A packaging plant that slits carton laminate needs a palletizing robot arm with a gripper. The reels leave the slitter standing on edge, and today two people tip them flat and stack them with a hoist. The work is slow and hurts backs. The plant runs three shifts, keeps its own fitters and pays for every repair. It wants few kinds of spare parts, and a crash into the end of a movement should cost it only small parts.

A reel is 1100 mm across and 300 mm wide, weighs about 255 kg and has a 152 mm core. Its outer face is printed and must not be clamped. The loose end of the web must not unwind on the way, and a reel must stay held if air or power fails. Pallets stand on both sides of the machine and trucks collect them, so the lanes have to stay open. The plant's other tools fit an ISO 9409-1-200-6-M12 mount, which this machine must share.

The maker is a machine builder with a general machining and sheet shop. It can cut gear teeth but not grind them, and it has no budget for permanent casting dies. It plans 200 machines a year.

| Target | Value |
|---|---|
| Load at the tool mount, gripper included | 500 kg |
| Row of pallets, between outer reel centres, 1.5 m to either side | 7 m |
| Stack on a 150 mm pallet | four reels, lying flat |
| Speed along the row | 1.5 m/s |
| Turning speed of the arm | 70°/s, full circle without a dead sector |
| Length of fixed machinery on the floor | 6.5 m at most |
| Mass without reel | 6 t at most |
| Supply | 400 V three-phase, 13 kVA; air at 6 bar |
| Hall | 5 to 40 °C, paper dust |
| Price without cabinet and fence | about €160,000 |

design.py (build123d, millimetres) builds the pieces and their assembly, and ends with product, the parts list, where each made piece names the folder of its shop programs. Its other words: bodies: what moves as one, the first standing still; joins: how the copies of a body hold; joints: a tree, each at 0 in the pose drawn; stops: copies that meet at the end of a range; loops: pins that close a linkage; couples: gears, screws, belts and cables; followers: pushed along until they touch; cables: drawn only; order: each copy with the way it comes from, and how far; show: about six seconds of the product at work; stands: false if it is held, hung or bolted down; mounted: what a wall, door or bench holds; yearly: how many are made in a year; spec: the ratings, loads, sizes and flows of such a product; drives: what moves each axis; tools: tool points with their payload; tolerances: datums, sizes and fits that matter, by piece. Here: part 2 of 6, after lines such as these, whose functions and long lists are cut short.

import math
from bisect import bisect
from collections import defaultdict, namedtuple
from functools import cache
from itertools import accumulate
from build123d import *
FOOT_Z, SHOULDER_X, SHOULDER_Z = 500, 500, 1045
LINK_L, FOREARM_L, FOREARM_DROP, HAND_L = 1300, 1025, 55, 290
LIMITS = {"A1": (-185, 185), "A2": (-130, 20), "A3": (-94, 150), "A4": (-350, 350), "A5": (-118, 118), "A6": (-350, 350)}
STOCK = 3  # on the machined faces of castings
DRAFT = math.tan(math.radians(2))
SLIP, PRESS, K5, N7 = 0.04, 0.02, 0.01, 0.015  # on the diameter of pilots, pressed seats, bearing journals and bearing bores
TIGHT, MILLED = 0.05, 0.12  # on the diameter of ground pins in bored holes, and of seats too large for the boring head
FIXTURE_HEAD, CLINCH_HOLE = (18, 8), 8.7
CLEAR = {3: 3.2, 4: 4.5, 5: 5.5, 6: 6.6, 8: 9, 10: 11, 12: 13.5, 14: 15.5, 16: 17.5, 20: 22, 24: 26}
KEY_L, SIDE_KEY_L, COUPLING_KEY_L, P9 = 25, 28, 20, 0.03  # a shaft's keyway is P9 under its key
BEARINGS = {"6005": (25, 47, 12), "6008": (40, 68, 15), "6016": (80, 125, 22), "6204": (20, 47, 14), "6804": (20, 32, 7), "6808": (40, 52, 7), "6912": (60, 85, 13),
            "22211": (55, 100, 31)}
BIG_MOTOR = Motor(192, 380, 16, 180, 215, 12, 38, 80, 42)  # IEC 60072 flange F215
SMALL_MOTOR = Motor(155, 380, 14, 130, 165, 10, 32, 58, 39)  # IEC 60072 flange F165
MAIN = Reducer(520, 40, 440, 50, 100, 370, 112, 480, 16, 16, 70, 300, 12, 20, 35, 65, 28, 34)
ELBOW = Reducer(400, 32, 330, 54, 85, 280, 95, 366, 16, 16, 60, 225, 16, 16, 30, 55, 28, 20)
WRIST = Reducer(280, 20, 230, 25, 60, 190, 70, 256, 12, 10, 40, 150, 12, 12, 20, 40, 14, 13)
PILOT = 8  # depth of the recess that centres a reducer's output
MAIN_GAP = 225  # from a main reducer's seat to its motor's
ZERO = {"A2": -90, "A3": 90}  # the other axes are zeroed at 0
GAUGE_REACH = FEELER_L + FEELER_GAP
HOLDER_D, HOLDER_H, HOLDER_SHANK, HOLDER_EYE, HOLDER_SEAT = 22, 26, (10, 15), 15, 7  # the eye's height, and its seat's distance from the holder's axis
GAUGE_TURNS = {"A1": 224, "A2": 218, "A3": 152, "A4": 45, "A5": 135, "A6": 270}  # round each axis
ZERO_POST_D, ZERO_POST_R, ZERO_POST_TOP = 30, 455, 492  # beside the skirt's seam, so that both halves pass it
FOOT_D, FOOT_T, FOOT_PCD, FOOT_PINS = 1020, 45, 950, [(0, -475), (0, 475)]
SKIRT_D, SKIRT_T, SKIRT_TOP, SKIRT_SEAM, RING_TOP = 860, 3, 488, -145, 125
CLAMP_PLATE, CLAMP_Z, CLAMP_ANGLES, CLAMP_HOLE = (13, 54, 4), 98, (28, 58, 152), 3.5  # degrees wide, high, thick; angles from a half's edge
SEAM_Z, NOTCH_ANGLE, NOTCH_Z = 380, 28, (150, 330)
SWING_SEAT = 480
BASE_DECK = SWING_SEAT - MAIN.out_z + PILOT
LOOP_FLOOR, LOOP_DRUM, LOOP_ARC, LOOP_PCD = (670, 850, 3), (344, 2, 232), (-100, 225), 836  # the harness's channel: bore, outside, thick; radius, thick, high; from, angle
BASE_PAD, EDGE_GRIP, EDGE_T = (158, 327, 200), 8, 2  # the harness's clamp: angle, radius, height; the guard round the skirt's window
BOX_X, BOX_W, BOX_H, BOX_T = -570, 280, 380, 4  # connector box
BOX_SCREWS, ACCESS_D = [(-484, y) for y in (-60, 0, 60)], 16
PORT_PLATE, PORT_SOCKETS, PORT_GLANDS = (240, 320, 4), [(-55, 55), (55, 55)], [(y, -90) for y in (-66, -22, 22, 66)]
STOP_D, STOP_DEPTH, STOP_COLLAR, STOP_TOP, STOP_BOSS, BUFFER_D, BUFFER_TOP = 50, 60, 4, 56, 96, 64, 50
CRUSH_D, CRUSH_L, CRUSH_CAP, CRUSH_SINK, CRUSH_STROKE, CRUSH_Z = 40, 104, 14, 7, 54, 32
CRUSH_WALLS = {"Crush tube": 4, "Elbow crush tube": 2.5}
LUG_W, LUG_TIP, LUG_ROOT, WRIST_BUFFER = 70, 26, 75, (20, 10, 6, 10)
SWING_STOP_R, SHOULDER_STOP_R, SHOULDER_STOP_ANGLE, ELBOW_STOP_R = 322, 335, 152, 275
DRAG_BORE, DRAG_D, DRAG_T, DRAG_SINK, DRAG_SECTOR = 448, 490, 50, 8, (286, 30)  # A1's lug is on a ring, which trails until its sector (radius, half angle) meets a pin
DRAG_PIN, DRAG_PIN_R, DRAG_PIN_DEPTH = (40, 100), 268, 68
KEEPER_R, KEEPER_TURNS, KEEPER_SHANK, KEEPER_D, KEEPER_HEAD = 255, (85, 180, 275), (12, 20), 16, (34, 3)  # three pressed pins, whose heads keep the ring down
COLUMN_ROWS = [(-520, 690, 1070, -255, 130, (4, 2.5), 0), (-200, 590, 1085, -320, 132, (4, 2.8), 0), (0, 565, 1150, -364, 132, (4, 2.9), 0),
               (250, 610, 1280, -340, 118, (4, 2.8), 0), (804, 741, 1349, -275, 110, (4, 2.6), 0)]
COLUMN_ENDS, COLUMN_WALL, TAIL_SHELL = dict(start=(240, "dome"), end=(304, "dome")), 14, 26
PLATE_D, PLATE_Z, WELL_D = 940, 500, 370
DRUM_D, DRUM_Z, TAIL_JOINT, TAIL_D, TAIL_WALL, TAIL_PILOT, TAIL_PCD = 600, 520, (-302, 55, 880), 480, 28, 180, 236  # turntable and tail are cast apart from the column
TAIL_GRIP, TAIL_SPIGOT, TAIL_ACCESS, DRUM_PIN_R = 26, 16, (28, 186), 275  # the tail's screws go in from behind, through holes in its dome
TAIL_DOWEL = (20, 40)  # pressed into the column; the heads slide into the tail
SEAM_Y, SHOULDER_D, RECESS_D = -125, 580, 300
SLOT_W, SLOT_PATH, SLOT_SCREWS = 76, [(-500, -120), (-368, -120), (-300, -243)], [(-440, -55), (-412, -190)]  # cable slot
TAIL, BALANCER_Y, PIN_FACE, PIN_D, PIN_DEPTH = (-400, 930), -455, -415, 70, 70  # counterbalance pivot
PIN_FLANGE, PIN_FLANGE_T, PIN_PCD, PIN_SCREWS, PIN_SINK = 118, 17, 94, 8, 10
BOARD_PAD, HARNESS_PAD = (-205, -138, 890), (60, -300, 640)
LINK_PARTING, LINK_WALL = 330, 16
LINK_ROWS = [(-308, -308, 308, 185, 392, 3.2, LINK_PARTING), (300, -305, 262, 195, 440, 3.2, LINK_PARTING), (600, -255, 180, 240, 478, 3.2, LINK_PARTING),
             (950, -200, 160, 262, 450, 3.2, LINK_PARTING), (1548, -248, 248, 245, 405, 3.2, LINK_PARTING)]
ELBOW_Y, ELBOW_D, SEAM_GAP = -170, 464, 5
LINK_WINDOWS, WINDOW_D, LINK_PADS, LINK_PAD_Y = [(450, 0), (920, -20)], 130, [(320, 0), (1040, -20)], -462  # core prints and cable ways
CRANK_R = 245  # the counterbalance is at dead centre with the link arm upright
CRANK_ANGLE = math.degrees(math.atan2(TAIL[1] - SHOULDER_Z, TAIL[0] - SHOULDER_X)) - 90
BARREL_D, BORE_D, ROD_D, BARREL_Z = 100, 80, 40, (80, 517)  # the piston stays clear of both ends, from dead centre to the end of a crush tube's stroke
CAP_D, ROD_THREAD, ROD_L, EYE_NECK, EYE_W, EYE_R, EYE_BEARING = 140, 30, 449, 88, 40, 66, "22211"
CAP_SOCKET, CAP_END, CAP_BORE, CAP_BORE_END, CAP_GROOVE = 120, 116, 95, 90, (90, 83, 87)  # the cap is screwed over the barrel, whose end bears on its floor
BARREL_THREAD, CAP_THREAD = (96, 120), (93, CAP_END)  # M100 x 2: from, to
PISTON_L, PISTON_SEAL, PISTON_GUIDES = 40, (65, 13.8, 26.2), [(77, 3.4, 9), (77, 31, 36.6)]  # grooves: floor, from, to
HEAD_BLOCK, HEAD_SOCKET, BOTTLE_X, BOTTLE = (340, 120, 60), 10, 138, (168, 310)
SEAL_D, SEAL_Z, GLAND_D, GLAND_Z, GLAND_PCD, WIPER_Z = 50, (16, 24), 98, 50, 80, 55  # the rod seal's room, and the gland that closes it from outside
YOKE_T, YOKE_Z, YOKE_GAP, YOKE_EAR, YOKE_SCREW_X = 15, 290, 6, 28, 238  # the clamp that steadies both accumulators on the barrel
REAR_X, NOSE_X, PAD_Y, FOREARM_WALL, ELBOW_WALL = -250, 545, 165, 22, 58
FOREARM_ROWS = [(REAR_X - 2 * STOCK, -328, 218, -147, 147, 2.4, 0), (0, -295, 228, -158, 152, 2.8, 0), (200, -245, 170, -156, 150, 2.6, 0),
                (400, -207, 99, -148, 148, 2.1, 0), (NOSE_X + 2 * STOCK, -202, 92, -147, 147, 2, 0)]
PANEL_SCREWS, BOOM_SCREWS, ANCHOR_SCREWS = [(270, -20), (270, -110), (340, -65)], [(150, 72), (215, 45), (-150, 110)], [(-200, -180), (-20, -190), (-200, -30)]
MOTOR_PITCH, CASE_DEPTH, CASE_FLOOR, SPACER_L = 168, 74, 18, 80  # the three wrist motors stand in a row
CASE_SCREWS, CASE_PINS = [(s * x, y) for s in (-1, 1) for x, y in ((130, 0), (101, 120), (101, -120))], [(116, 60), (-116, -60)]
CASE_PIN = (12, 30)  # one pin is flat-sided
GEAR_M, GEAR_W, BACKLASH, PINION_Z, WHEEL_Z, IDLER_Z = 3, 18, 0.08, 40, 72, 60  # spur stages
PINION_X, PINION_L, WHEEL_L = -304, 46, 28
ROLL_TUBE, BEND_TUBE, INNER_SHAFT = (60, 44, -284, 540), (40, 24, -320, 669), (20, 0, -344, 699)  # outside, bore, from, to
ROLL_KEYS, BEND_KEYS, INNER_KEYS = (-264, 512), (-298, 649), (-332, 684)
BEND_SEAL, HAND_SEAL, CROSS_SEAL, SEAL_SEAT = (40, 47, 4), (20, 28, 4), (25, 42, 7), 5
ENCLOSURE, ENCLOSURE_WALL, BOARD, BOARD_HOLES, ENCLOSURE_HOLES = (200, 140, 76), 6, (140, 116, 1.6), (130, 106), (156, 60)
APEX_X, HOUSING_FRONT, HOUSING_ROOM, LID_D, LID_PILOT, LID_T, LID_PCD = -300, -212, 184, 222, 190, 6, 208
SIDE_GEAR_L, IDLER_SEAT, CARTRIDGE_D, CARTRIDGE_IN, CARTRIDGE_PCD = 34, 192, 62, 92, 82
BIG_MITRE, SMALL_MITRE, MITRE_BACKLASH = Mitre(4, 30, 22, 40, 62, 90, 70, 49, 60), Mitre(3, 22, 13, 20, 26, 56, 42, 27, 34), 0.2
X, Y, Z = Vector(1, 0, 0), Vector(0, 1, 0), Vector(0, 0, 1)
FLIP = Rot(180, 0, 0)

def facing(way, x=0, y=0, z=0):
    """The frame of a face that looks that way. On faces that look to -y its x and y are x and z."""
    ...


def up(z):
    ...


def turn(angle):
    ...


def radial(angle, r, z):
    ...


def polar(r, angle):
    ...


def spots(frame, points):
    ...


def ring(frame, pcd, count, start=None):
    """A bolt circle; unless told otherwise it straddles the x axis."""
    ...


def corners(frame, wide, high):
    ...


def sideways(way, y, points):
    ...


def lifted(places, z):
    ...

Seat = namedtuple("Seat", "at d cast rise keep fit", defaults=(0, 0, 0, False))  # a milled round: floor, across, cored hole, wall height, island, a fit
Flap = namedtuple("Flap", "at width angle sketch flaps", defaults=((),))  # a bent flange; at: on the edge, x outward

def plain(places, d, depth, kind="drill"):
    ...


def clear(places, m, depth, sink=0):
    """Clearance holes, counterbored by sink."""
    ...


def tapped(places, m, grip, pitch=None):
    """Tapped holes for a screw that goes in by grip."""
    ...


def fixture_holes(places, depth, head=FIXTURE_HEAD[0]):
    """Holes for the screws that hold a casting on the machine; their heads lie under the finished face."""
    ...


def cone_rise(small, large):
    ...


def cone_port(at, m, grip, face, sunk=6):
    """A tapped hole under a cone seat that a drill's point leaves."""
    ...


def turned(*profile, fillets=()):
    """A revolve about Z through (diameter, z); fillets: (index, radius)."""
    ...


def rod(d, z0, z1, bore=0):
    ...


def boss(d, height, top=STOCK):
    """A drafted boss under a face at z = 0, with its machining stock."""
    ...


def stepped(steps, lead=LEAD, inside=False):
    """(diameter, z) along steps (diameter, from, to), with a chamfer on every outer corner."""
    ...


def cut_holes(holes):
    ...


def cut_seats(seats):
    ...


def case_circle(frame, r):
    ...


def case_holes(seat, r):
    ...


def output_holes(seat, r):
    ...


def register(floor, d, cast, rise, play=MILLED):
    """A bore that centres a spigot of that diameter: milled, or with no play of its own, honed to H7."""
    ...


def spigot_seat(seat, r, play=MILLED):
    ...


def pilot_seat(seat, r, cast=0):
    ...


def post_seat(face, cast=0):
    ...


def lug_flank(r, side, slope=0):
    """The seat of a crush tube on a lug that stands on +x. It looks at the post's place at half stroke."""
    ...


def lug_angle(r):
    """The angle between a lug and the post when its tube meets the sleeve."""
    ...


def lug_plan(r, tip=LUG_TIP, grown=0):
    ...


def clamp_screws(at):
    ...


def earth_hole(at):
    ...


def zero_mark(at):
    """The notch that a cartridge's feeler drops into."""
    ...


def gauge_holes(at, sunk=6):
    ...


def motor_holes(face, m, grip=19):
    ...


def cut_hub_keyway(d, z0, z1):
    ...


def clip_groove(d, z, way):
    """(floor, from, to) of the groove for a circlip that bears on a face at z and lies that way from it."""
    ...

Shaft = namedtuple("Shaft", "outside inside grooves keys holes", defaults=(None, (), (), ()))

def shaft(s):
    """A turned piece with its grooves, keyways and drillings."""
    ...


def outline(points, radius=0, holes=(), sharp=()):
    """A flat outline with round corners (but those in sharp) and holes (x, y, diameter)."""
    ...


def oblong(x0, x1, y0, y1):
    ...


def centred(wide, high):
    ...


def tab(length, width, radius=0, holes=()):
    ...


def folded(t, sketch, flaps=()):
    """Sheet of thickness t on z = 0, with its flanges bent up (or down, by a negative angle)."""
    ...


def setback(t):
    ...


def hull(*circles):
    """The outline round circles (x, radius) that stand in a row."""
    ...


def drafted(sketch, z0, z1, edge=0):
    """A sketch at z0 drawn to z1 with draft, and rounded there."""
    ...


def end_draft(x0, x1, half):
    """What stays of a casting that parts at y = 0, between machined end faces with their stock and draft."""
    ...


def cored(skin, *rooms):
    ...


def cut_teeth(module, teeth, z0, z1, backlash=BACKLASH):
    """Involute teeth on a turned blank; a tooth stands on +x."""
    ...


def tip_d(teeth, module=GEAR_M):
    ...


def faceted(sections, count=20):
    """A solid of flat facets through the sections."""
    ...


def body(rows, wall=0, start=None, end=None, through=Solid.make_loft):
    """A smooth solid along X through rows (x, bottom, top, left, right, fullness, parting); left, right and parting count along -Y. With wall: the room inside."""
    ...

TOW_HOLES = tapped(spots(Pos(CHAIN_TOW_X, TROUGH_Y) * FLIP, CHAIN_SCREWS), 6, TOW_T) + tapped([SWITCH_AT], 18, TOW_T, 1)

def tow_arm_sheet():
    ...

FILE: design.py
def make_tow_arm():
    with BuildPart() as arm:
        add(folded(*tow_arm_sheet()))
        cut_holes(TOW_HOLES)
    return arm.part


# ---------------------------------------------------------------- base
SWING = up(SWING_SEAT) * FLIP  # seat of the A1 reducer; z points to its output
RING_D = SKIRT_D - 2 * SKIRT_T
CLAMP_TURNS = [SKIRT_SEAM + half + a for half in (0, 180) for a in CLAMP_ANGLES]
DRAG_SEAT, DRAG_SWING = up(BASE_DECK - DRAG_SINK), LIMITS["A1"][1] - 180 + lug_angle(SWING_STOP_R)
DRAG_PINS = spots(DRAG_SEAT * up(-DRAG_PIN_DEPTH), [polar(DRAG_PIN_R, s * (DRAG_SWING + DRAG_SECTOR[1] + math.degrees(math.asin(DRAG_PIN[0] / 2 / DRAG_PIN_R)))) for s in (-1, 1)])
KEEPERS = spots(DRAG_SEAT, [polar(KEEPER_R, a) for a in KEEPER_TURNS])
BASE_CLAMP, LOOP_SCREWS = radial(*BASE_PAD) * Rot(-math.degrees(math.atan(DRAFT)), 0, 0), ring(up(RING_TOP), LOOP_PCD, 6, 18)
BASE_EARTH = Pos(*polar(480, 145), FOOT_T) * turn(150)
ZERO_POST_AT = Pos(*polar(ZERO_POST_R, GAUGE_TURNS["A1"]), FOOT_T)
BASE_SEATS = [*[Seat(at, DRAG_PIN[0] - TIGHT, rise=DRAG_PIN_DEPTH, fit=True) for at in DRAG_PINS], Seat(DRAG_SEAT, 630, rise=DRAG_SINK, keep=DRAG_BORE - 2),
              Seat(FLIP, FOOT_D + 20, 610), Seat(SWING * up(MAIN.out_z + MAIN.web), 350, 230),
              Seat(up(BASE_DECK), DRAG_BORE + 10, 350), pilot_seat(SWING, MAIN, 230), Seat(up(FOOT_T), FOOT_D + 20, rise=RING_TOP - FOOT_T, keep=RING_D)]
BASE_TOOLING = fixture_holes(ring(up(-STOCK) * FLIP, 740, 4), FOOT_T + 2 * STOCK)  # fixture holes
BASE_HOLES = (clear(ring(up(FOOT_T), FOOT_PCD, 8), 24, FOOT_T) + plain(spots(up(FOOT_T), FOOT_PINS) + [ZERO_POST_AT], 20, FOOT_T + 2, "ream") + output_holes(SWING, MAIN)
              + tapped([radial(a + s * CLAMP_HOLE, RING_D / 2, CLAMP_Z) for a in CLAMP_TURNS for s in (-1, 1)], 6, 9) + plain(KEEPERS, KEEPER_SHANK[0], KEEPER_SHANK[1] + 1, "ream")
              + tapped(spots(up(FOOT_T), BOX_SCREWS), 8, 12) + earth_hole(BASE_EARTH) + tapped(clamp_screws(BASE_CLAMP), 8, 13) + tapped(LOOP_SCREWS, 6, 9))


def base_skin():
    top, foot = BASE_DECK + STOCK, FOOT_T + STOCK
    with BuildPart() as skin:
        add(turned((0, -STOCK), (FOOT_D, -STOCK), (FOOT_D - 4, foot), (RING_D + 12, foot), (RING_D + 6, RING_TOP), (RING_D - 34, RING_TOP), (RING_D - 44, 32),
                   (664, 32), (612, top), (0, top), fillets=[(3, 4), (5, 3), (6, 15), (7, 20)]))
        extrude(BASE_CLAMP * outline([(-36, -175), (36, -175), (28, 80), (-28, 80)], 10), amount=-25)
    return skin.part


def base_room():
    top, web = BASE_DECK + STOCK, BASE_DECK - PILOT - MAIN.web - STOCK
    return cored(turned((0, -80), (620, -80), (630, -STOCK), (576, web), (244, web), (238, top + 30), (0, top + 30), fillets=[(3, 25)]),
                 *[at * up(-10) * FLIP * boss(72, 50, 0) for at in DRAG_PINS])


def make_base():
    with BuildPart() as base:
        add(cored(base_skin(), base_room()))
        cut_seats(BASE_SEATS)
        cut_holes(BASE_HOLES + BASE_TOOLING)
    return base.part


def shell_sector(r, t, z0, z1, start, angle):
    with BuildPart() as shell:
        with BuildSketch(Plane.XZ.rotated((0, 0, start))):
            Polygon(*oblong(r, r + t, z0, z1), align=None)
        revolve(axis=Axis.Z, revolution_arc=angle)
    return shell.part


def loop_floor_sheet():
    bore, outside, t = LOOP_FLOOR
    with BuildSketch() as floor:
        Circle(outside / 2)
        Circle(bore / 2, mode=Mode.SUBTRACT)
        with Locations(*lifted(LOOP_SCREWS, -RING_TOP)):
            Circle(CLEAR[6] / 2, mode=Mode.SUBTRACT)
    return t, floor.sketch


def make_loop_floor():
    return folded(*loop_floor_sheet())


def make_loop_drum():
    r, t, high = LOOP_DRUM
    return shell_sector(r, t, 0, high, *LOOP_ARC)


SKIRT_GAP = 0.1  # degrees at each edge
SEAM_NUTS = [radial(a, SKIRT_D / 2, SEAM_Z) for a in (CLAMP_HOLE, 180 - CLAMP_HOLE)]
SKIRT_HOLES = (plain([radial(a + s * CLAMP_HOLE, SKIRT_D / 2, CLAMP_Z) for a in CLAMP_ANGLES for s in (-1, 1)], 8, 6)
               + plain(SEAM_NUTS, CLINCH_HOLE, 6))


def make_front_skirt():
    with BuildPart() as skirt:
        add(shell_sector(RING_D / 2, SKIRT_T, FOOT_T, SKIRT_TOP, SKIRT_GAP, 180 - 2 * SKIRT_GAP))
        cut_holes(SKIRT_HOLES)
    return skirt.part


def make_rear_skirt():
    with BuildPart() as skirt:
        add(make_front_skirt())
        add(shell_sector(RING_D / 2 - 1, SKIRT_T + 2, *NOTCH_Z, -SKIRT_SEAM - NOTCH_ANGLE / 2, NOTCH_ANGLE), mode=Mode.SUBTRACT)
    return skirt.part


SKIRT_CLAMP_HOLES = plain([radial(s * CLAMP_HOLE, SKIRT_D / 2 + CLAMP_PLATE[2], 0) for s in (-1, 1)], 7, 6)


def make_skirt_clamp():
    angle, high, t = CLAMP_PLATE
    with BuildPart() as clamp:
        add(shell_sector(SKIRT_D / 2, t, -high / 2, high / 2, -angle / 2, angle))
        cut_holes(SKIRT_CLAMP_HOLES)
    return clamp.part


PORT_SCREWS = [(x * (PORT_PLATE[0] / 2 - 12), y * (PORT_PLATE[1] / 2 - 12)) for x in (-1, 1) for y in (-1, 0, 1)]
CONNECTOR_BOX_HOLES = plain([Pos(*p) * FLIP for p in PORT_SCREWS], CLINCH_HOLE, BOX_T + 2)


def connector_box_sheet():
    """The box's outer face is z = 0; its roof and floor are cut to the skirt."""
    back = setback(BOX_T)
    wide, high, axis = BOX_W - 2 * back, BOX_H - 2 * back, -BOX_X - back
    deep = axis - round(math.sqrt((SKIRT_D / 2 + 2) ** 2 - (BOX_W / 2 - BOX_T) ** 2))
    skirt = (axis, 0, SKIRT_D + 4)
    floor = tab(deep, wide, 0, [skirt] + [(axis + x, y, CLEAR[8]) for x, y in BOX_SCREWS])
    with BuildSketch() as front:
        Rectangle(wide, high)
        RectangleRounded(PORT_PLATE[0] - 50, PORT_PLATE[1] - 50, 15, mode=Mode.SUBTRACT)
    return BOX_T, front.sketch, [Flap(turn(-90) * Pos(high / 2, 0), wide, 90, floor), Flap(turn(90) * Pos(high / 2, 0), wide, 90, tab(deep, wide, 0, [skirt] + [(axis + x, y, ACCESS_D) for x, y in BOX_SCREWS])),
                                 *[Flap(turn(a) * Pos(wide / 2, 0), high, 90, tab(deep, high, 4)) for a in (0, 180)]]


def make_connector_box():
    with BuildPart() as box:
        add(folded(*connector_box_sheet()))
        cut_holes(CONNECTOR_BOX_HOLES)
    return box.part


SOCKET_CUTOUT, SOCKET_HOLES = (36, 113), (32, 130)  # heavy-duty connector, size 24 B
PORT_HOLES = tapped([at for p in PORT_SOCKETS for at in corners(Pos(*p, PORT_PLATE[2]), *SOCKET_HOLES)], 4, 4) + tapped(spots(up(PORT_PLATE[2]), PORT_GLANDS), 20, 4, 1.5)


def connector_plate_sheet():
    with BuildSketch() as plate:
        add(outline(centred(*PORT_PLATE[:2]), 8, [(x, y, CLEAR[6]) for x, y in PORT_SCREWS]))
        with Locations(*PORT_SOCKETS):
            RectangleRounded(*SOCKET_CUTOUT, 3, mode=Mode.SUBTRACT)
    return PORT_PLATE[2], plate.sketch


def make_connector_plate():
    with BuildPart() as plate:
        add(folded(*connector_plate_sheet()))
        cut_holes(PORT_HOLES)
    return plate.part


DRAG_TUBES = [up(DRAG_T - CRUSH_D / 2) * lug_flank(SWING_STOP_R, side) for side in (-1, 1)]
DRAG_HOLES = tapped(DRAG_TUBES, 6, 13)


def stop_ring_sheet():
    r, half = DRAG_SECTOR
    with BuildSketch() as plan:
        Circle(r)
        Polygon((0, 0), polar(2 * r, -half), polar(2 * r, half), align=None, mode=Mode.INTERSECT)
        Circle(DRAG_D / 2)
        add(lug_plan(SWING_STOP_R))
        fillet([v for v in plan.vertices() if v.X > 0 and math.hypot(v.X, v.Y) < r + 1], 8)
        Circle(DRAG_BORE / 2, mode=Mode.SUBTRACT)
    return DRAG_T, plan.sketch


def make_stop_ring():
    with BuildPart() as stop:
        add(folded(*stop_ring_sheet()))
        cut_holes(DRAG_HOLES)
    return stop.part


DRAG_SCATTER = 1.3  # the ring keeps its rolled thickness: plate to EN 10029, class D
KEEPER_RISE = DRAG_T + DRAG_SCATTER + 0.1
RING_KEEPER = Shaft(stepped([(KEEPER_SHANK[0] + 0.03, -KEEPER_SHANK[1], 0), (KEEPER_D, 0, KEEPER_RISE), (KEEPER_HEAD[0], KEEPER_RISE, KEEPER_RISE + KEEPER_HEAD[1])], 0.5))


def make_ring_keeper():
    return shaft(RING_KEEPER)


def crush_tube(wall):
    """A cup that stands on its rim; the thin screw through its cap buckles with it."""
    return Shaft(stepped([(CRUSH_D, 0, CRUSH_L)], 0.5), holes=plain([FLIP], CRUSH_D - 2 * wall, CRUSH_L - CRUSH_CAP, "flat") + clear([up(CRUSH_L)], 6, CRUSH_CAP, CRUSH_SINK))


def make_crush_tube():
    return shaft(crush_tube(CRUSH_WALLS["Crush tube"]))


def make_elbow_crush_tube():
    return shaft(crush_tube(CRUSH_WALLS["Elbow crush tube"]))


STOP_POST = Shaft(stepped([(STOP_D + TIGHT, -STOP_DEPTH, 0), (STOP_D + 12, 0, STOP_COLLAR), (STOP_D, STOP_COLLAR, STOP_TOP)]), grooves=[clip_groove(STOP_D, BUFFER_TOP, 1)])


def make_stop_post():
    return shaft(STOP_POST)


ZERO_POST = Shaft(stepped([(20 + 2 * PRESS, -40, 0), (ZERO_POST_D, 0, ZERO_POST_TOP - FOOT_T)]), holes=zero_mark(up(ZERO_POST_TOP - FOOT_T)))
HOLDER_GAUGE = facing(X, HOLDER_SEAT, 0, HOLDER_EYE)
GAUGE_HOLDER = Shaft(stepped([(HOLDER_SHANK[0] + 0.03, -HOLDER_SHANK[1], 0), (HOLDER_D, 0, HOLDER_H)]), holes=gauge_holes(HOLDER_GAUGE))


def make_zero_post():
    return shaft(ZERO_POST)


def make_gauge_holder():
    return shaft(GAUGE_HOLDER)


# ---------------------------------------------------------------- column
SHOULDER = facing(-Y, SHOULDER_X, SEAM_Y, SHOULDER_Z)  # seat of the A2 reducer
SHOULDER_MOTOR, SWING_MOTOR = SHOULDER * up(-MAIN_GAP) * FLIP, SWING * up(-MAIN_GAP) * FLIP
SHOULDER_POST = SHOULDER * Pos(*polar(SHOULDER_STOP_R, SHOULDER_STOP_ANGLE))
TAIL_PIN = facing(-Y, TAIL[0], PIN_FACE, TAIL[1])
BOARD_BOX, COLUMN_CLAMP, COLUMN_EARTH = facing(-Y, *BOARD_PAD) * turn(-90), facing(-Y, *HARNESS_PAD), SWING_MOTOR * Pos(-116, 0) * turn(-90)
SWING_POST = DRAG_SEAT * Pos(-SWING_STOP_R, 0, STOP_TOP + 3) * FLIP
CABLE_WAY = facing(Vector(0.5, 0.866, 0), 385, 250, SHOULDER_Z)  # from the motor's recess into the hollow
PLUG_SINK = FIXTURE_HEAD[1] + cone_rise(8, FIXTURE_HEAD[0])
RECESS_PLUGS = ring(SHOULDER_MOTOR * up(-PLUG_SINK), 226, 4, 0)
SWING_GAUGE = ZERO_POST_AT * up(ZERO_POST_TOP - FOOT_T + GAUGE_REACH)
SLOT_COVER_SCREWS = [Pos(x, y, PLATE_Z) * FLIP for x, y in SLOT_SCREWS]


def motor_face(face, wide):
    return Seat(face, wide, BIG_MOTOR.spigot - 30)


def motor_pilot(face):
    return register(face * up(-6), BIG_MOTOR.spigot, BIG_MOTOR.spigot - 30, 6, 0)


def pin_seats(face, wide):
    return [Seat(face, wide), Seat(face * up(-PIN_DEPTH - 2), PIN_D, PIN_D - 10, PIN_DEPTH + 2, fit=True)]


def pin_holes(face):
    return tapped(ring(face, PIN_PCD, PIN_SCREWS), 10, 23)


def pin_core(length, belly):
    """The hole through which a pin is driven out again."""
    return turned((0, 40), (PIN_D - 10, 40), (PIN_D - 7, -PIN_DEPTH - 8), (belly, -PIN_DEPTH - 40), (belly, -length), (0, -length))


SWING_MOTOR_FACE = Seat(SWING_MOTOR, 270, BIG_MOTOR.spigot)
DRUM_FOOT, DRUM_PIN, TAIL_FACE = up(DRUM_Z) * FLIP, Pos(DRUM_PIN_R, 0, DRUM_Z), facing(-X, *TAIL_JOINT)
TAIL_SCREWS, TAIL_DOWELS = ring(TAIL_FACE * up(TAIL_GRIP), TAIL_PCD, 8), ring(TAIL_FACE, TAIL_PCD, 4, 0)  # the dowels take the counterbalance's twist
TAIL_SEATS = [Seat(TAIL_FACE * up(-TAIL_SPIGOT) * FLIP, TAIL_PILOT + 30, 120), Seat(TAIL_FACE * FLIP, TAIL_D, rise=TAIL_SPIGOT, keep=TAIL_PILOT - MILLED), *pin_seats(TAIL_PIN, 130)]
TAIL_WELLS = plain(lifted(TAIL_SCREWS, TAIL_ACCESS[1]), *TAIL_ACCESS, "flat")
TAIL_HOLES = clear([at * up(-TAIL_GRIP) * FLIP for at in TAIL_SCREWS], 16, TAIL_GRIP) + plain([at * FLIP for at in TAIL_DOWELS], TAIL_DOWEL[0], 21, "ream") + pin_holes(TAIL_PIN)
TURNTABLE_SEATS = [Seat(SWING, MAIN.flange_d + 6, 420), Seat(SWING_POST, STOP_BOSS + 14), post_seat(SWING_POST, 26), Seat(up(PLATE_Z) * FLIP, PLATE_D + 20, keep=750),
                   Seat(up(DRUM_Z), DRUM_D + 6, 420, 10), register(DRUM_FOOT * up(-STOCK - 1), MAIN.body_d, MAIN.body_d - 30, DRUM_Z - SWING_SEAT + STOCK + 1)]
TURNTABLE_TOOLING = fixture_holes(ring(SWING * up(STOCK), 550, 4), 50) + plain(ring(up(DRUM_Z + STOCK), 550, 4), FIXTURE_HEAD[0], STOCK + FIXTURE_HEAD[1])
TURNTABLE_HOLES = clear(case_circle(SWING, MAIN), MAIN.case_m, DRUM_Z - SWING_SEAT) + tapped(SLOT_COVER_SCREWS, 6, 13) + gauge_holes(SWING_GAUGE, 11) + plain([DRUM_PIN], 12, 16, "ream")
SWING_PILOTS = [register(DRUM_FOOT * up(-13), MAIN.body_d, MAIN.body_d - 30, 13, 0), register(SWING_MOTOR * up(STOCK + 1) * FLIP, BIG_MOTOR.spigot, 150, 35, 0)]
SHOULDER_PILOTS = [spigot_seat(SHOULDER, MAIN, 0), motor_pilot(SHOULDER_MOTOR)]  # a reducer's pilot and its motor's are honed in line
COLUMN_SEATS = [Seat(DRUM_FOOT, DRUM_D + 20, 420), Seat(SHOULDER, SHOULDER_D + 14, 420), Seat(SHOULDER_POST, STOP_BOSS + 14), post_seat(SHOULDER_POST),
                Seat(TAIL_FACE, TAIL_D, 150), register(TAIL_FACE * up(-TAIL_WALL - 4), TAIL_PILOT, 150, TAIL_WALL + 4),
                Seat(BOARD_BOX * Pos(ENCLOSURE_HOLES[0] / 2 - 10, 0), 136), Seat(BOARD_BOX * Pos(10 - ENCLOSURE_HOLES[0] / 2, 0), 136), Seat(COLUMN_CLAMP, 160),
                motor_face(SHOULDER_MOTOR, 270), *SWING_PILOTS, *SHOULDER_PILOTS, SWING_MOTOR_FACE]
DRUM_VENTS = plain([facing(Y * s, x, s * 275, 586) for s in (-1, 1) for x in (-120, 170)], 6.8, 70)  # also fixture holes
COLUMN_TOOLING = fixture_holes(lifted(RECESS_PLUGS, STOCK + PLUG_SINK), 36) + DRUM_VENTS
COLUMN_HOLES = (tapped(case_circle(DRUM_FOOT, MAIN), MAIN.case_m, 45) + case_holes(SHOULDER, MAIN) + motor_holes(SHOULDER_MOTOR, BIG_MOTOR, 36) + motor_holes(SWING_MOTOR, BIG_MOTOR)
                + tapped(RECESS_PLUGS, 8, 8) + tapped(corners(BOARD_BOX, *ENCLOSURE_HOLES), 6, 10)
                + tapped(clamp_screws(COLUMN_CLAMP), 8, 13) + plain([CABLE_WAY], 44, 130)
                + tapped(ring(TAIL_FACE, TAIL_PCD, 8), 16, TAIL_WALL + STOCK) + plain(TAIL_DOWELS, TAIL_DOWEL[0], 21, "ream") + plain([DRUM_PIN * FLIP], 12, 16, "ream") + earth_hole(COLUMN_EARTH))


def turntable_skin():
    low, plate, floor = SWING_SEAT - STOCK, PLATE_Z - STOCK, DRUM_Z + STOCK
    with BuildPart() as skin:
        add(turned((0, low), (684, low), (724, plate), (PLATE_D + 1, plate), (PLATE_D - 1, 528), (DRUM_D + 2, 534), (DRUM_D - 2, floor), (0, floor), fillets=[(4, 6)]))
        add(SWING_POST * boss(STOP_BOSS, PLATE_Z - SWING_POST.position.Z))
    return skin.part


def turntable_cores():
    """For the reducer's bore, the cable slot and the hole through which the stop post is driven out."""
    with BuildPart() as slot:
        with BuildSketch(Plane.XY.offset(SWING_SEAT - 15)):
            for a, b in zip(SLOT_PATH, SLOT_PATH[1:]):
                SlotCenterPoint(((a[0] + b[0]) / 2, (a[1] + b[1]) / 2), b, SLOT_W)
        extrude(amount=85)
    return [turned((0, 440), (MAIN.body_d - 12, 440), (MAIN.body_d - 8, PLATE_Z - STOCK), (MAIN.body_d - 12, 560), (0, 560)), slot.part,
            SWING_POST * turned((0, 25), (26, 25), (33, SWING_POST.position.Z + STOCK - PLATE_Z), (28, -140), (0, -140))]


def make_turntable():
    with BuildPart() as table:
        add(cored(turntable_skin(), *turntable_cores()))
        cut_seats(TURNTABLE_SEATS)
        cut_holes(TURNTABLE_HOLES + TURNTABLE_TOOLING)
    return table.part


@cache
def column_skin():
    with BuildPart() as skin:
        add(body(COLUMN_ROWS, **COLUMN_ENDS))
        split(bisect_by=Plane.YZ.offset(TAIL_JOINT[0] - STOCK))
        add(turned((0, DRUM_Z - STOCK), (DRUM_D, DRUM_Z - STOCK), (560, 690), (0, 735), fillets=[(2, 45)]))
        add(SHOULDER * turned((0, STOCK), (SHOULDER_D, STOCK), (SHOULDER_D + 6, -110), (0, -110)))
        add(SHOULDER_POST * boss(STOP_BOSS, 110))
        add(Pos(-125, -125) * turned((0, 680), (150, 680), (60, 730), (8, 800), (0, 800)))  # a gusset where the well cuts the wall
        for x in (-1, 1):
            add(BOARD_BOX * Pos(x * (ENCLOSURE_HOLES[0] / 2 - 10), 0) * boss(100, 70))
        add(COLUMN_CLAMP * drafted(outline(centred(56, 150), 24), -170, STOCK))
    return skin.part


def swing_room():
    """The drum over the A1 reducer; this core also forms its foot."""
    low = DRUM_Z - STOCK
    return turned((0, low - 70), (DRUM_D, low - 50), (DRUM_D, low), (MAIN.body_d - 8, low), (MAIN.body_d - 8, 560), (528, 565), (550, 578), (529, 654), (486, 674),
                  (BIG_MOTOR.spigot - 20, 674), (BIG_MOTOR.spigot - 20, 720), (0, 720))


def motor_well():
    return turned((0, SWING_SEAT + MAIN_GAP + STOCK), (WELL_D - 30, SWING_SEAT + MAIN_GAP + STOCK), (WELL_D + 10, 1400), (0, 1440))


def shoulder_room():
    """The reducer's bore, the gear room and the motor's recess, along the shoulder axis."""
    floor = -MAIN_GAP - STOCK
    return turned((0, 10), (MAIN.body_d - 6, 10), (MAIN.body_d - 12, -65), (256, floor + 33), (BIG_MOTOR.spigot - 18, floor + 33), (BIG_MOTOR.spigot - 22, floor),
                  (RECESS_D - 4, floor), (RECESS_D + 30, -500), (0, -500))


def tail_print():
    return TAIL_FACE * turned((0, -40), (TAIL_PILOT - 8, -40), (TAIL_PILOT - 8, STOCK), (TAIL_D, STOCK), (TAIL_D, 30), (0, 38))


@cache
def column_room():
    with BuildPart() as room:
        add(body(COLUMN_ROWS, COLUMN_WALL, through=faceted, **COLUMN_ENDS))
        split(bisect_by=Plane.YZ.offset(TAIL_JOINT[0] + TAIL_WALL + STOCK))
        add(SHOULDER * turned((0, 10), (740, 10), (740, -58), (510, -58), (466, -68), (326, -190), (358, -520), (0, -520)), mode=Mode.SUBTRACT)
        add(turned((0, 500), (604, 500), (568, 680), (520, 703), (0, 740)), mode=Mode.SUBTRACT)
        add(Pos(-190, -135, 900) * Box(220, 90, 700, mode=Mode.PRIVATE), mode=Mode.SUBTRACT)  # a thick wall on the counterbalance's side
        add(up(1100) * Rot(0, -20, 0) * rod(WELL_D + 80, 0, 200), mode=Mode.SUBTRACT)  # a bead round the well's mouth
        add(SHOULDER_POST * rod(STOP_BOSS, -STOP_DEPTH - 16, 0), mode=Mode.SUBTRACT)
        add([motor_well(), tail_print()])
    return room.part


def column_cores():
    return SHOULDER * shoulder_room(), cored(swing_room(), motor_well()), column_room()


def make_column():
    with BuildPart() as column:
        add(cored(column_skin(), *column_cores()[:2]))
        cut_seats(COLUMN_SEATS)
        cut_holes(COLUMN_TOOLING)
        cut_holes(COLUMN_HOLES)
        add(column_room(), mode=Mode.SUBTRACT)
    return column.part


def tail_skin():
    with BuildPart() as skin:
        add(body(COLUMN_ROWS, **COLUMN_ENDS))
        split(bisect_by=Plane.YZ.offset(TAIL_JOINT[0] + STOCK), keep=Keep.BOTTOM)
        add(TAIL_FACE * rod(TAIL_PILOT + 8, -TAIL_SPIGOT - STOCK, 0))
        add(TAIL_PIN * turned((0, STOCK), (PIN_FLANGE, STOCK), (184, -385), (0, -385)))
    return skin.part


def tail_room():
    with BuildPart() as room:
        add(body(COLUMN_ROWS, TAIL_SHELL, **COLUMN_ENDS))
        split(bisect_by=Plane.YZ.offset(TAIL_JOINT[0] - TAIL_WALL), keep=Keep.BOTTOM)
        add(TAIL_FACE * turned((0, 40), (140, 40), (140, -TAIL_SPIGOT - STOCK), (TAIL_PILOT + 8, -TAIL_SPIGOT - STOCK), (TAIL_PILOT + 8, -STOCK), (TAIL_D, -STOCK), (TAIL_D, -40), (0, -48)))
        add(TAIL_PIN * pin_core(400, 70))
    return room.part


def make_column_tail():
    with BuildPart() as tail:
        add(cored(tail_skin(), tail_room()))
        cut_seats(TAIL_SEATS)
        cut_holes(TAIL_HOLES + TAIL_WELLS)
    return tail.part


def slot_cover_sheet():
    """Closes the mouth of the cable slot from below, and stands up before it."""
    plan = outline([(-472, -210), (-398, -210), (-398, -175), (-412, -150), (-412, -35), (-472, -35)], 6, [(x, y, CLEAR[6]) for x, y in SLOT_SCREWS], sharp=(0, 5))
    return 3, plan, [Flap(Pos(-472, -122.5) * turn(180), 175, 90, tab(45, 175, 10))]


def make_slot_cover():
    return folded(*slot_cover_sheet())


# ---------------------------------------------------------------- link arm
LOWER_HUB, UPPER_HUB = facing(-Y, 0, SEAM_Y), facing(-Y, LINK_L, ELBOW_Y)  # where the reducers' seats lie
CRANK_PIN = facing(-Y, 0, PIN_FACE) * Pos(*polar(CRANK_R, CRANK_ANGLE))
LINK_GATE = facing(-Y, 600, -476, -38)  # a flat where the gate is milled off
LINK_CLAMPS, LINK_EARTH = sideways(-Y, LINK_PAD_Y, LINK_PADS), LOWER_HUB * Pos(112, 0, MAIN.out_z + MAIN.web) * turn(-90)
LINK_LUGS = ([(LOWER_HUB * turn(SHOULDER_STOP_ANGLE + a + s * lug_angle(SHOULDER_STOP_R)), SHOULDER_STOP_R) for a, s in zip(LIMITS["A2"], (-1, 1))]
             + [(UPPER_HUB * turn(-a - s * lug_angle(ELBOW_STOP_R)), ELBOW_STOP_R) for a, s in zip(LIMITS["A3"], (-1, 1))])
LINK_TUBES = [at * up(CRUSH_Z) * lug_flank(r, side, DRAFT) for (at, r), side in zip(LINK_LUGS, (1, -1, -1, 1))]
HUBS = [(LOWER_HUB, MAIN, SHOULDER_D), (UPPER_HUB, ELBOW, ELBOW_D)]
LINK_SEATS = [s for at, r, d in HUBS for s in (Seat(at * up(SEAM_GAP) * FLIP, d + 14, r.flange_d), pilot_seat(at, r, r.out_pcd - 130),
                                               Seat(at * up(r.out_z + r.web), r.out_pcd + 36, r.out_pcd - 130))]
LINK_SEATS += pin_seats(CRANK_PIN, 130) + [Seat(LINK_GATE, 70, rise=4)] + [Seat(at, 160) for at in LINK_CLAMPS]
LINK_TOOLING = [h for at, r, d in HUBS for h in fixture_holes(ring(at * up(r.out_z + r.web + STOCK), r.out_pcd, 2, 90), r.web + STOCK + PILOT)
                + plain(ring(at * up(r.out_z - PILOT) * FLIP, r.out_pcd, 2, 90), FIXTURE_HEAD[0], PILOT + FIXTURE_HEAD[1])]
RIM_MARKS = {axis: radial(GAUGE_TURNS[axis], r.flange_d / 2, 20) for axis, r in (("A2", MAIN), ("A3", ELBOW))}  # on the reducers' flanges, as the hubs see them at zero
LINK_GAUGES = [hub * mark * up(GAUGE_REACH) for hub, mark in zip((LOWER_HUB, UPPER_HUB), RIM_MARKS.values())]

SHOULDER_MARK, ELBOW_MARK = turn(-ZERO["A2"]) * RIM_MARKS["A2"], turn(ZERO["A3"]) * RIM_MARKS["A3"]
LINK_HOLES = (output_holes(LOWER_HUB, MAIN) + output_holes(UPPER_HUB, ELBOW) + tapped([s for at in LINK_CLAMPS for s in clamp_screws(at)], 8, 13) + earth_hole(LINK_EARTH)
              + [h for at in LINK_GAUGES for h in gauge_holes(at, 7)] + tapped(LINK_TUBES, 6, 13) + pin_holes(CRANK_PIN))


def stop_lug(at, r):
    """A rib on a hub's rim, drafted both ways from the parting."""
    parting = LINK_PARTING + at.position.Y
    levels = [(8, LUG_TIP, DRAFT * (8 - CRUSH_Z)), (parting, LUG_TIP, DRAFT * (parting - CRUSH_Z)), (parting + 22, -50, 0)]
    return at * Solid.make_loft([up(z) * lug_plan(r, tip, grown).wire() for z, tip, grown in levels], ruled=True)


def crank_boss():
    return CRANK_PIN * turned((0, STOCK), (PIN_FLANGE, STOCK), (PIN_FLANGE + 4, -85), (PIN_FLANGE + 2, -150), (0, -150))


@cache
def link_skin():
    with BuildPart() as skin:
        add(body(LINK_ROWS, start=(308, "dome"), end=(248, "dome")))
        for at, r, d in HUBS:
            deep = LINK_PARTING + at.position.Y - 8
            add(at * turned((0, SEAM_GAP - STOCK), (d, SEAM_GAP - STOCK), (d + 9, deep), (0, deep)))
        add(crank_boss())
        add([stop_lug(*lug) for lug in LINK_LUGS])
        add([at * drafted(outline(centred(56, 150), 24), -50, STOCK) for at in LINK_CLAMPS])
    return skin.part


def hub_room(at, r, d):
    """The pockets on both sides of a hub's web."""
    web = r.out_z + r.web + STOCK
    with BuildPart() as room:
        add(at * turned((0, -40), (r.flange_d + 10, -40), (r.flange_d + 16, 0), (r.flange_d + 10, r.flange + 24), (r.body_d + 14, r.out_z - PILOT), (r.out_pcd - 116, r.out_z - PILOT),
                        (r.out_pcd - 120, web), (d - 60, web), (d - 60, web + 190), (0, web + 190), fillets=[(3, 12), (7, 12)]))
        if at is LOWER_HUB:
            add(crank_boss(), mode=Mode.SUBTRACT)
            add(CRANK_PIN * pin_core(240, PIN_D - 6))
    return room.part


@cache
def link_room():
    with BuildPart() as room:
        add(body(LINK_ROWS, LINK_WALL, start=(308, "dome"), end=(248, "dome")))
        for at, r, d in HUBS:
            add(at * rod(d - 20, 0, 400), mode=Mode.SUBTRACT)
        with Locations((LINK_L / 2 + 20, -LINK_PARTING)):
            Box(LINK_L - 300, 400, 700, mode=Mode.INTERSECT)
        for at in sideways(-Y, -LINK_PARTING, LINK_WINDOWS):
            add(at * turned((0, 0), (WINDOW_D + 10, 0), (WINDOW_D - 6, 220), (0, 220)))
    return room.part


def link_cores():
    return [hub_room(*hub) for hub in HUBS] + [link_room()]


def make_link_arm():
    with BuildPart() as link:
        add(cored(link_skin(), *link_cores()))
        cut_seats(LINK_SEATS)
        cut_holes(LINK_HOLES + LINK_TOOLING)
    return link.part


# ---------------------------------------------------------------- counterbalance
JOURNAL_D, EYE_D, JOURNAL_L = BEARINGS[EYE_BEARING]
PIN_COLLAR = PIN_FACE - BALANCER_Y - JOURNAL_L / 2
PIN_CLIP = PIN_COLLAR + JOURNAL_L
# Eight M10 at 45 kN each keep a pin's flange shut up to 7 kN m; 94 kN asks 3.8. The pressed shank takes only the shear, and the journal bends with 89 MPa
BALANCER_PIN = Shaft(stepped([(PIN_D + TIGHT, -PIN_DEPTH, 0), (PIN_FLANGE, 0, PIN_FLANGE_T), (JOURNAL_D + 11, PIN_FLANGE_T, PIN_COLLAR), (JOURNAL_D + K5, PIN_COLLAR, PIN_CLIP + 7)]),
                     grooves=[clip_groove(JOURNAL_D, PIN_CLIP, 1)], holes=clear(ring(up(PIN_FLANGE_T), PIN_PCD, PIN_SCREWS), 10, PIN_FLANGE_T, PIN_SINK))
BARREL = Shaft([*stepped([(CAP_BORE - 0.1, BARREL_Z[0], BARREL_THREAD[0]), (BARREL_D, BARREL_THREAD[0], BARREL_Z[1])])[:-2], (BARREL_D, BARREL_Z[1])],
               stepped([(BORE_D, *BARREL_Z)], inside=True), grooves=[CAP_GROOVE])
BREATHER = radial(0, CAP_D / 2 - 4, 56)
BARREL_CAP = Shaft(stepped([(CAP_D, -EYE_R, EYE_R - 1), (CAP_SOCKET, EYE_R - 1, CAP_END)], 1.5),
                   stepped([(0, -EYE_R, BARREL_Z[0]), (CAP_BORE, BARREL_Z[0], CAP_BORE_END), (BARREL_D, CAP_BORE_END, CAP_END)], inside=True),
                   holes=plain([up(BARREL_Z[0])], 5, 24) + cone_port(BREATHER, 8, 8, 15) + plain([BREATHER], 6, CAP_D / 2 - 4))
PISTON = Shaft(stepped([(BORE_D - 0.4, 0, PISTON_L)]), grooves=[PISTON_SEAL, *PISTON_GUIDES], holes=tapped([up(PISTON_L)], ROD_THREAD, PISTON_L, 2))
PISTON_ROD = Shaft(stepped([(ROD_THREAD, -38, 0), (ROD_D - SLIP, 0, ROD_L), (ROD_THREAD, ROD_L, ROD_L + 36)], 1.5), grooves=[(27, -4, 0), (27, ROD_L, ROD_L + 4)])
EYE_SEATS = [Seat(facing(-Y, y=JOURNAL_L / 2), EYE_D - PRESS, rise=(EYE_W + JOURNAL_L) / 2, fit=True), Seat(facing(-Y, y=EYE_W / 2 + 0.5), EYE_D - 9, rise=5)]
EYE_HOLES = tapped([up(-EYE_NECK) * FLIP], ROD_THREAD, 45, 2)
BOTTLE_PORTS = [Pos(s * BOTTLE_X, 0) * FLIP for s in (-1, 1)]
END_PORTS = [facing(X * s, s * HEAD_BLOCK[0] / 2, 0, 40) for s in (-1, 1)]
FRONT_PORTS = [Pos(s * BOTTLE_X, 0, HEAD_BLOCK[2]) for s in (-1, 1)]
HEAD_SEATS = [Seat(up(HEAD_SOCKET) * FLIP, BARREL_D + 0.2, rise=HEAD_SOCKET), Seat(up(SEAL_Z[0] + 1) * FLIP, ROD_D + 1, rise=SEAL_Z[0] + 1 - HEAD_SOCKET),
              Seat(up(GLAND_Z), GLAND_D + 2, rise=HEAD_BLOCK[2] - GLAND_Z), Seat(up(SEAL_Z[0]), SEAL_D, rise=GLAND_Z - SEAL_Z[0], fit=True)]
HEAD_HOLES = (plain(END_PORTS, 12, HEAD_BLOCK[0] / 2 - 33) + tapped(END_PORTS + FRONT_PORTS, 14, 10, 1.5) + tapped(BOTTLE_PORTS, 22, 14, 1.5) + plain(BOTTLE_PORTS, 9, 42)
              + plain([Pos(s * 35, 0, HEAD_SOCKET) * FLIP for s in (-1, 1)], 9, 31)  # oil ways from the rod side to both accumulators
              + tapped(ring(up(GLAND_Z), GLAND_PCD, 4), 8, 15))
ROD_GLAND = Shaft(stepped([(SEAL_D - SLIP, SEAL_Z[1], GLAND_Z), (GLAND_D, GLAND_Z, HEAD_BLOCK[2])], 0.3),
                  [(ROD_D, SEAL_Z[1]), *stepped([(ROD_D, SEAL_Z[1], WIPER_Z), (SEAL_D, WIPER_Z, HEAD_BLOCK[2])], 0.5, True)[2:]],  # a square edge backs the seal's whole heel
                  holes=clear(ring(up(HEAD_BLOCK[2]), GLAND_PCD, 4), 8, HEAD_BLOCK[2] - GLAND_Z))
YOKE_SCREW, YOKE_THREAD = [facing(Y, s * YOKE_SCREW_X, YOKE_EAR, YOKE_T / 2) for s in (1, -1)]
YOKE_HOLES = clear([YOKE_SCREW], 8, YOKE_EAR) + tapped([YOKE_THREAD], 8, YOKE_EAR)


def make_rod_gland():
    return shaft(ROD_GLAND)


def bottle_clamp_sheet():
    half = [(BOTTLE_X, 34), (BOTTLE_X, YOKE_GAP / 2), (YOKE_SCREW_X + 13, YOKE_GAP / 2), (YOKE_SCREW_X + 13, YOKE_EAR), (YOKE_SCREW_X - 10, YOKE_EAR), (YOKE_SCREW_X - 10, 56), (BOTTLE_X + 45, BOTTLE[0] / 2 + 16)]
    return YOKE_T, outline(half + [(-x, y) for x, y in half[::-1]], 2, [(0, 0, BARREL_D), (-BOTTLE_X, 0, BOTTLE[0]), (BOTTLE_X, 0, BOTTLE[0])])


def make_bottle_clamp():
    with BuildPart() as clamp:
        add(folded(*bottle_clamp_sheet()))
        cut_holes(YOKE_HOLES)
    return clamp.part


def make_balancer_pin():
    return shaft(BALANCER_PIN)


def make_barrel():
    return shaft(BARREL)


def make_barrel_cap():
    with BuildPart() as cap:
        add(shaft(BARREL_CAP))
        with Locations(*[(0, s * (EYE_W + CAP_D) / 2, 0) for s in (-1, 1)]):
            Box(CAP_D, CAP_D, 2 * EYE_R, mode=Mode.SUBTRACT)
        cut_seats(EYE_SEATS)
    return cap.part


def make_piston():
    return shaft(PISTON)


def make_piston_rod():
    return shaft(PISTON_ROD)


def rod_eye_plan():
    with BuildSketch() as eye:
        Circle(EYE_R)
        Polygon((-28, -EYE_NECK), (28, -EYE_NECK), polar(EYE_R, -28), polar(EYE_R, 208), align=None)
    return eye.sketch


def make_rod_eye():
    with BuildPart() as eye:
        extrude(Plane.XZ * rod_eye_plan(), amount=EYE_W / 2, both=True)
        cut_seats(EYE_SEATS)
        cut_holes(EYE_HOLES)
    return eye.part


def barrel_head_plan():
    return outline(centred(*HEAD_BLOCK[:2]), 50)  # the corners clear the link arm to the end of its crush tube's stroke


def make_barrel_head():
    with BuildPart() as head:
        extrude(barrel_head_plan(), amount=HEAD_BLOCK[2], dir=Z)
        cut_seats(HEAD_SEATS)
        cut_holes(HEAD_HOLES)
    return head.part


# ---------------------------------------------------------------- forearm
AXIS = facing(X, z=-FOREARM_DROP)  # z runs along A4 from the elbow
ELBOW_SEAT, ELBOW_MOTOR, NOSE, REAR = facing(-Y, y=ELBOW_Y), facing(Y, y=PAD_Y), AXIS * up(NOSE_X), AXIS * up(REAR_X) * FLIP
ELBOW_POST, FOREARM_EARTH = ELBOW_SEAT * Pos(ELBOW_STOP_R, 0), ELBOW_MOTOR * Pos(-116, 0) * turn(-90)
FOREARM_PADS = sideways(Y, PAD_Y, PANEL_SCREWS + BOOM_SCREWS + ANCHOR_SCREWS)
ELBOW_PILOTS = [register(ELBOW_SEAT * up(-ELBOW_WALL - 1), ELBOW.body_d, ELBOW.body_d - 30, ELBOW_WALL + 1, 0), motor_pilot(ELBOW_MOTOR)]
FOREARM_SEATS = [Seat(ELBOW_SEAT, 446, 310), Seat(ELBOW_POST, STOP_BOSS + 14), post_seat(ELBOW_POST, STOP_D - 12), motor_face(ELBOW_MOTOR, 286), *ELBOW_PILOTS,
                 *[Seat(at, 48) for at in FOREARM_PADS], Seat(NOSE, 310, 210), spigot_seat(NOSE, WRIST),
                 Seat(REAR, 560, 50), Seat(REAR * up(-13), 85 - N7, 50, 13, fit=True), Seat(REAR * up(-24), 80, 50, 11, fit=True), Seat(REAR * up(-34), 70, 50, 10)]
FOREARM_FIXTURE = [(440, -55), (250, -150), (-200, -130), (-200, 110)]  # vents through both walls
REAR_PLUGS = ring(REAR * up(-PLUG_SINK), 190, 4)
SIDE_TOOLING = plain(sideways(Y, 150, FOREARM_FIXTURE) + sideways(-Y, -150, FOREARM_FIXTURE), 6.8, 66)
REAR_TOOLING = fixture_holes(lifted(REAR_PLUGS, STOCK + PLUG_SINK), 36)
FOREARM_TOOLING = SIDE_TOOLING + REAR_TOOLING
FOREARM_HOLES = (case_holes(ELBOW_SEAT, ELBOW) + case_holes(NOSE, WRIST) + motor_holes(ELBOW_MOTOR, BIG_MOTOR) + earth_hole(FOREARM_EARTH) + tapped(FOREARM_PADS, 8, 17)
                 + tapped(REAR_PLUGS, 8, 8) + tapped(spots(REAR, CASE_SCREWS), 10, 16) + plain(spots(REAR, CASE_PINS), CASE_PIN[0], 16, "ream"))


@cache
def forearm_skin():
    with BuildPart() as skin:
        add(body(FOREARM_ROWS))
        add(end_draft(REAR_X, NOSE_X, 147), mode=Mode.INTERSECT)
        add(ELBOW_SEAT * turned((0, STOCK), (430, STOCK), (438, ELBOW_Y), (0, ELBOW_Y)))
        add(ELBOW_MOTOR * boss(270, 100))
        add(ELBOW_POST * boss(STOP_BOSS, 50))
        add([at * boss(34, 70) for at in FOREARM_PADS])
    return skin.part


@cache
def forearm_room():
    with BuildPart() as room:
        add(body(FOREARM_ROWS, FOREARM_WALL))
        add(AXIS * rod(700, REAR_X + 32, NOSE_X - 42), mode=Mode.INTERSECT)
        add(ELBOW_SEAT * rod(640, -ELBOW_WALL, 0), mode=Mode.SUBTRACT)
        add(ELBOW_POST * rod(STOP_D + 30, -STOP_DEPTH - 12, 0), mode=Mode.SUBTRACT)
        add(ELBOW_MOTOR * rod(290, -40, 0), mode=Mode.SUBTRACT)
        add(ELBOW_POST * turned((0, 30), (STOP_D - 12, 30), (STOP_D - 7, -STOP_DEPTH - 30), (0, -STOP_DEPTH - 30)))
        add(AXIS * turned((0, REAR_X - 74), (60, REAR_X - 70), (60, 0), (0, 0)))
        add(AXIS * turned((0, 440), (WRIST.body_d - 8, 440), (WRIST.body_d - 8, NOSE_X + 80), (0, NOSE_X + 95)))
        add(ELBOW_SEAT * turned((0, 50), (ELBOW.body_d - 14, 50), (ELBOW.body_d - 6, -80), (0, -80)))
        add(ELBOW_MOTOR * turned((0, 50), (BIG_MOTOR.spigot - 24, 50), (BIG_MOTOR.spigot - 16, -60), (0, -60)))
    return room.part


def make_forearm():
    with BuildPart() as forearm:
        add(cored(forearm_skin(), forearm_room()))
        cut_seats(FOREARM_SEATS)
        cut_holes(FOREARM_TOOLING)
        cut_holes(FOREARM_HOLES)
    return forearm.part


MOTOR_FACES = [Pos(0, k * MOTOR_PITCH, CASE_DEPTH) for k in (-1, 0, 1)]
CASE_PLUGS = [Pos(s * 97, s * 45, CASE_DEPTH - 3) for s in (-1, 1)]
CASE_SEATS = [register(at * up(-CASE_FLOOR - 1), SMALL_MOTOR.spigot, 110, CASE_FLOOR + 1, 0) for at in MOTOR_FACES]
CASE_HOLES = ([h for at in MOTOR_FACES for h in motor_holes(at, SMALL_MOTOR, 22)] + clear(spots(up(CASE_DEPTH), CASE_SCREWS), 10, CASE_DEPTH)
              + plain([Pos(*p) * FLIP for p in CASE_PINS], CASE_PIN[0], 16, "ream") + [h for at in CASE_PLUGS for h in cone_port(at, 8, CASE_FLOOR, 13)])


def gear_case_skin():
    return turn(90) * drafted(hull((-MOTOR_PITCH, 104), (0, 146), (MOTOR_PITCH, 104)), -STOCK, CASE_DEPTH + STOCK)


def pocket(plan, mouth, floor, edge):
    """A core for a pocket, with its print beyond the parting."""
    with BuildPart() as core:
        add(drafted(plan, mouth, floor, edge))
        add(drafted(plan, mouth, mouth + math.copysign(30, mouth - floor)))
    return core.part


def gear_case_room():
    with BuildPart() as room:
        add(turn(90) * pocket(hull((-MOTOR_PITCH, 71), (0, 118), (MOTOR_PITCH, 71)), -STOCK, CASE_DEPTH - CASE_FLOOR, 4))
        add([at * turned((0, 20), (118, 20), (123, -20), (0, -20)) for at in MOTOR_FACES])
    return room.part


def make_gear_case():
    with BuildPart() as case:
        add(cored(gear_case_skin(), gear_case_room()))
        split(bisect_by=Plane.XY)
        split(bisect_by=Plane.XY.offset(CASE_DEPTH), keep=Keep.BOTTOM)
        cut_seats(CASE_SEATS)
        cut_holes(CASE_HOLES)
    return case.part


MOTOR_SPACER = Shaft(stepped([(SMALL_MOTOR.spigot - SLIP, -4, 0), (196, 0, SPACER_L)]), stepped([(110, -4, SPACER_L - 6), (SMALL_MOTOR.spigot + SLIP, SPACER_L - 6, SPACER_L)], inside=True),
                     holes=clear(ring(up(SPACER_L), SMALL_MOTOR.pcd, 4), 10, SPACER_L))


def make_motor_spacer():
    with BuildPart() as spacer:
        add(shaft(MOTOR_SPACER))
        Box(200, SMALL_MOTOR.side, 200, mode=Mode.INTERSECT)
    return spacer.part


Gear = namedtuple("Gear", "steps bore teeth tight", defaults=(0,))  # the teeth lie on the widest step
MOTOR_PINION = Gear([(tip_d(PINION_Z), 0, GEAR_W), (56, GEAR_W, PINION_L)], SMALL_MOTOR.shaft, PINION_Z, 0.03)
ROLL_MESH = REAR_X - PINION_X - PINION_L  # puts the wheel's teeth in line with its pinion's
ROLL_WHEEL = Gear([(76, 0, ROLL_MESH), (tip_d(WHEEL_Z), ROLL_MESH, ROLL_MESH + GEAR_W), (76, ROLL_MESH + GEAR_W, WHEEL_L)], ROLL_TUBE[0], WHEEL_Z)
BEND_WHEEL = Gear([(45, 0, 2), (tip_d(WHEEL_Z), 2, 2 + GEAR_W), (64, 2 + GEAR_W, WHEEL_L)], BEND_TUBE[0], WHEEL_Z)
SIDE_HUB = (SIDE_GEAR_L - GEAR_W) // 2
SIDE_GEAR = Gear([(32, 0, SIDE_HUB), (tip_d(PINION_Z), SIDE_HUB, SIDE_HUB + GEAR_W), (40, SIDE_HUB + GEAR_W, SIDE_GEAR_L)], 20, PINION_Z)
IDLER = Shaft(stepped([(tip_d(IDLER_Z), 0, GEAR_W)]), stepped([(41, 0, 2), (47 - N7, 2, GEAR_W)], inside=True))


def gear_blank(g):
    return Shaft(stepped(g.steps, 0.5), stepped([(g.bore - g.tight, 0, g.steps[-1][2])], 0.5, inside=True))


def keyed_gear(g):
    with BuildPart() as gear:
        add(shaft(gear_blank(g)))
        cut_teeth(GEAR_M, g.teeth, *max(g.steps)[1:])
        cut_hub_keyway(g.bore, 0, g.steps[-1][2])
    return gear.part


def make_motor_pinion():
    return keyed_gear(MOTOR_PINION)


def make_roll_wheel():
    return keyed_gear(ROLL_WHEEL)


def make_bend_wheel():
    return keyed_gear(BEND_WHEEL)


def make_side_gear():
    return keyed_gear(SIDE_GEAR)


def make_idler_gear():
    with BuildPart() as gear:
        add(shaft(IDLER))
        cut_teeth(GEAR_M, IDLER_Z, 0, GEAR_W)
    return gear.part


def journals(tube, *seats):
    """The ground steps of a drive shaft: tight under its bearings (from, to), sliding elsewhere."""
    d, _, start, end = tube
    edges = [start, *[z for seat in seats for z in seat], end]
    return [(d + (K5 if k % 2 else -PRESS), z0, z1) for k, (z0, z1) in enumerate(zip(edges, edges[1:]))]


APEX = FOREARM_L + APEX_X
BEND_CLIPS = [(ROLL_TUBE[2] - WHEEL_L, -1), (APEX - BIG_MITRE.back - BEARINGS["6008"][2], -1), (APEX - BIG_MITRE.front, 1)]
ROLL_STEPS = journals(ROLL_TUBE, (REAR_X, REAR_X + 13))
BEND_STEPS = journals(BEND_TUBE, (ROLL_TUBE[2], ROLL_TUBE[2] + 7), (BEND_CLIPS[1][0], APEX - BIG_MITRE.back))
HAND_STEPS = journals(INNER_SHAFT, (BEND_TUBE[2], BEND_TUBE[2] + 7), (BEND_TUBE[3] - 7, BEND_TUBE[3]))
BEND_MOUTH, HAND_CLIP = up(BEND_TUBE[2]) * FLIP, BEND_TUBE[3] - 7
ROLL_SEAL_X, BEND_SEAL_X = ROLL_TUBE[2] + 8 + SEAL_SEAT, (BEND_TUBE[2] + 8 + SEAL_SEAT, HAND_CLIP - 2 - SEAL_SEAT)  # the seals' shoulders in the tubes
ROLL_SHAFT = Shaft(stepped(ROLL_STEPS), stepped([(52 + K5, ROLL_TUBE[2], ROLL_TUBE[2] + 8), (BEND_SEAL[1], ROLL_TUBE[2] + 8, ROLL_SEAL_X), (ROLL_TUBE[1], ROLL_SEAL_X, ROLL_TUBE[3])], 0.5, True),
                   [clip_groove(60, REAR_X - WHEEL_L, -1)], [(60, z, KEY_L) for z in ROLL_KEYS])
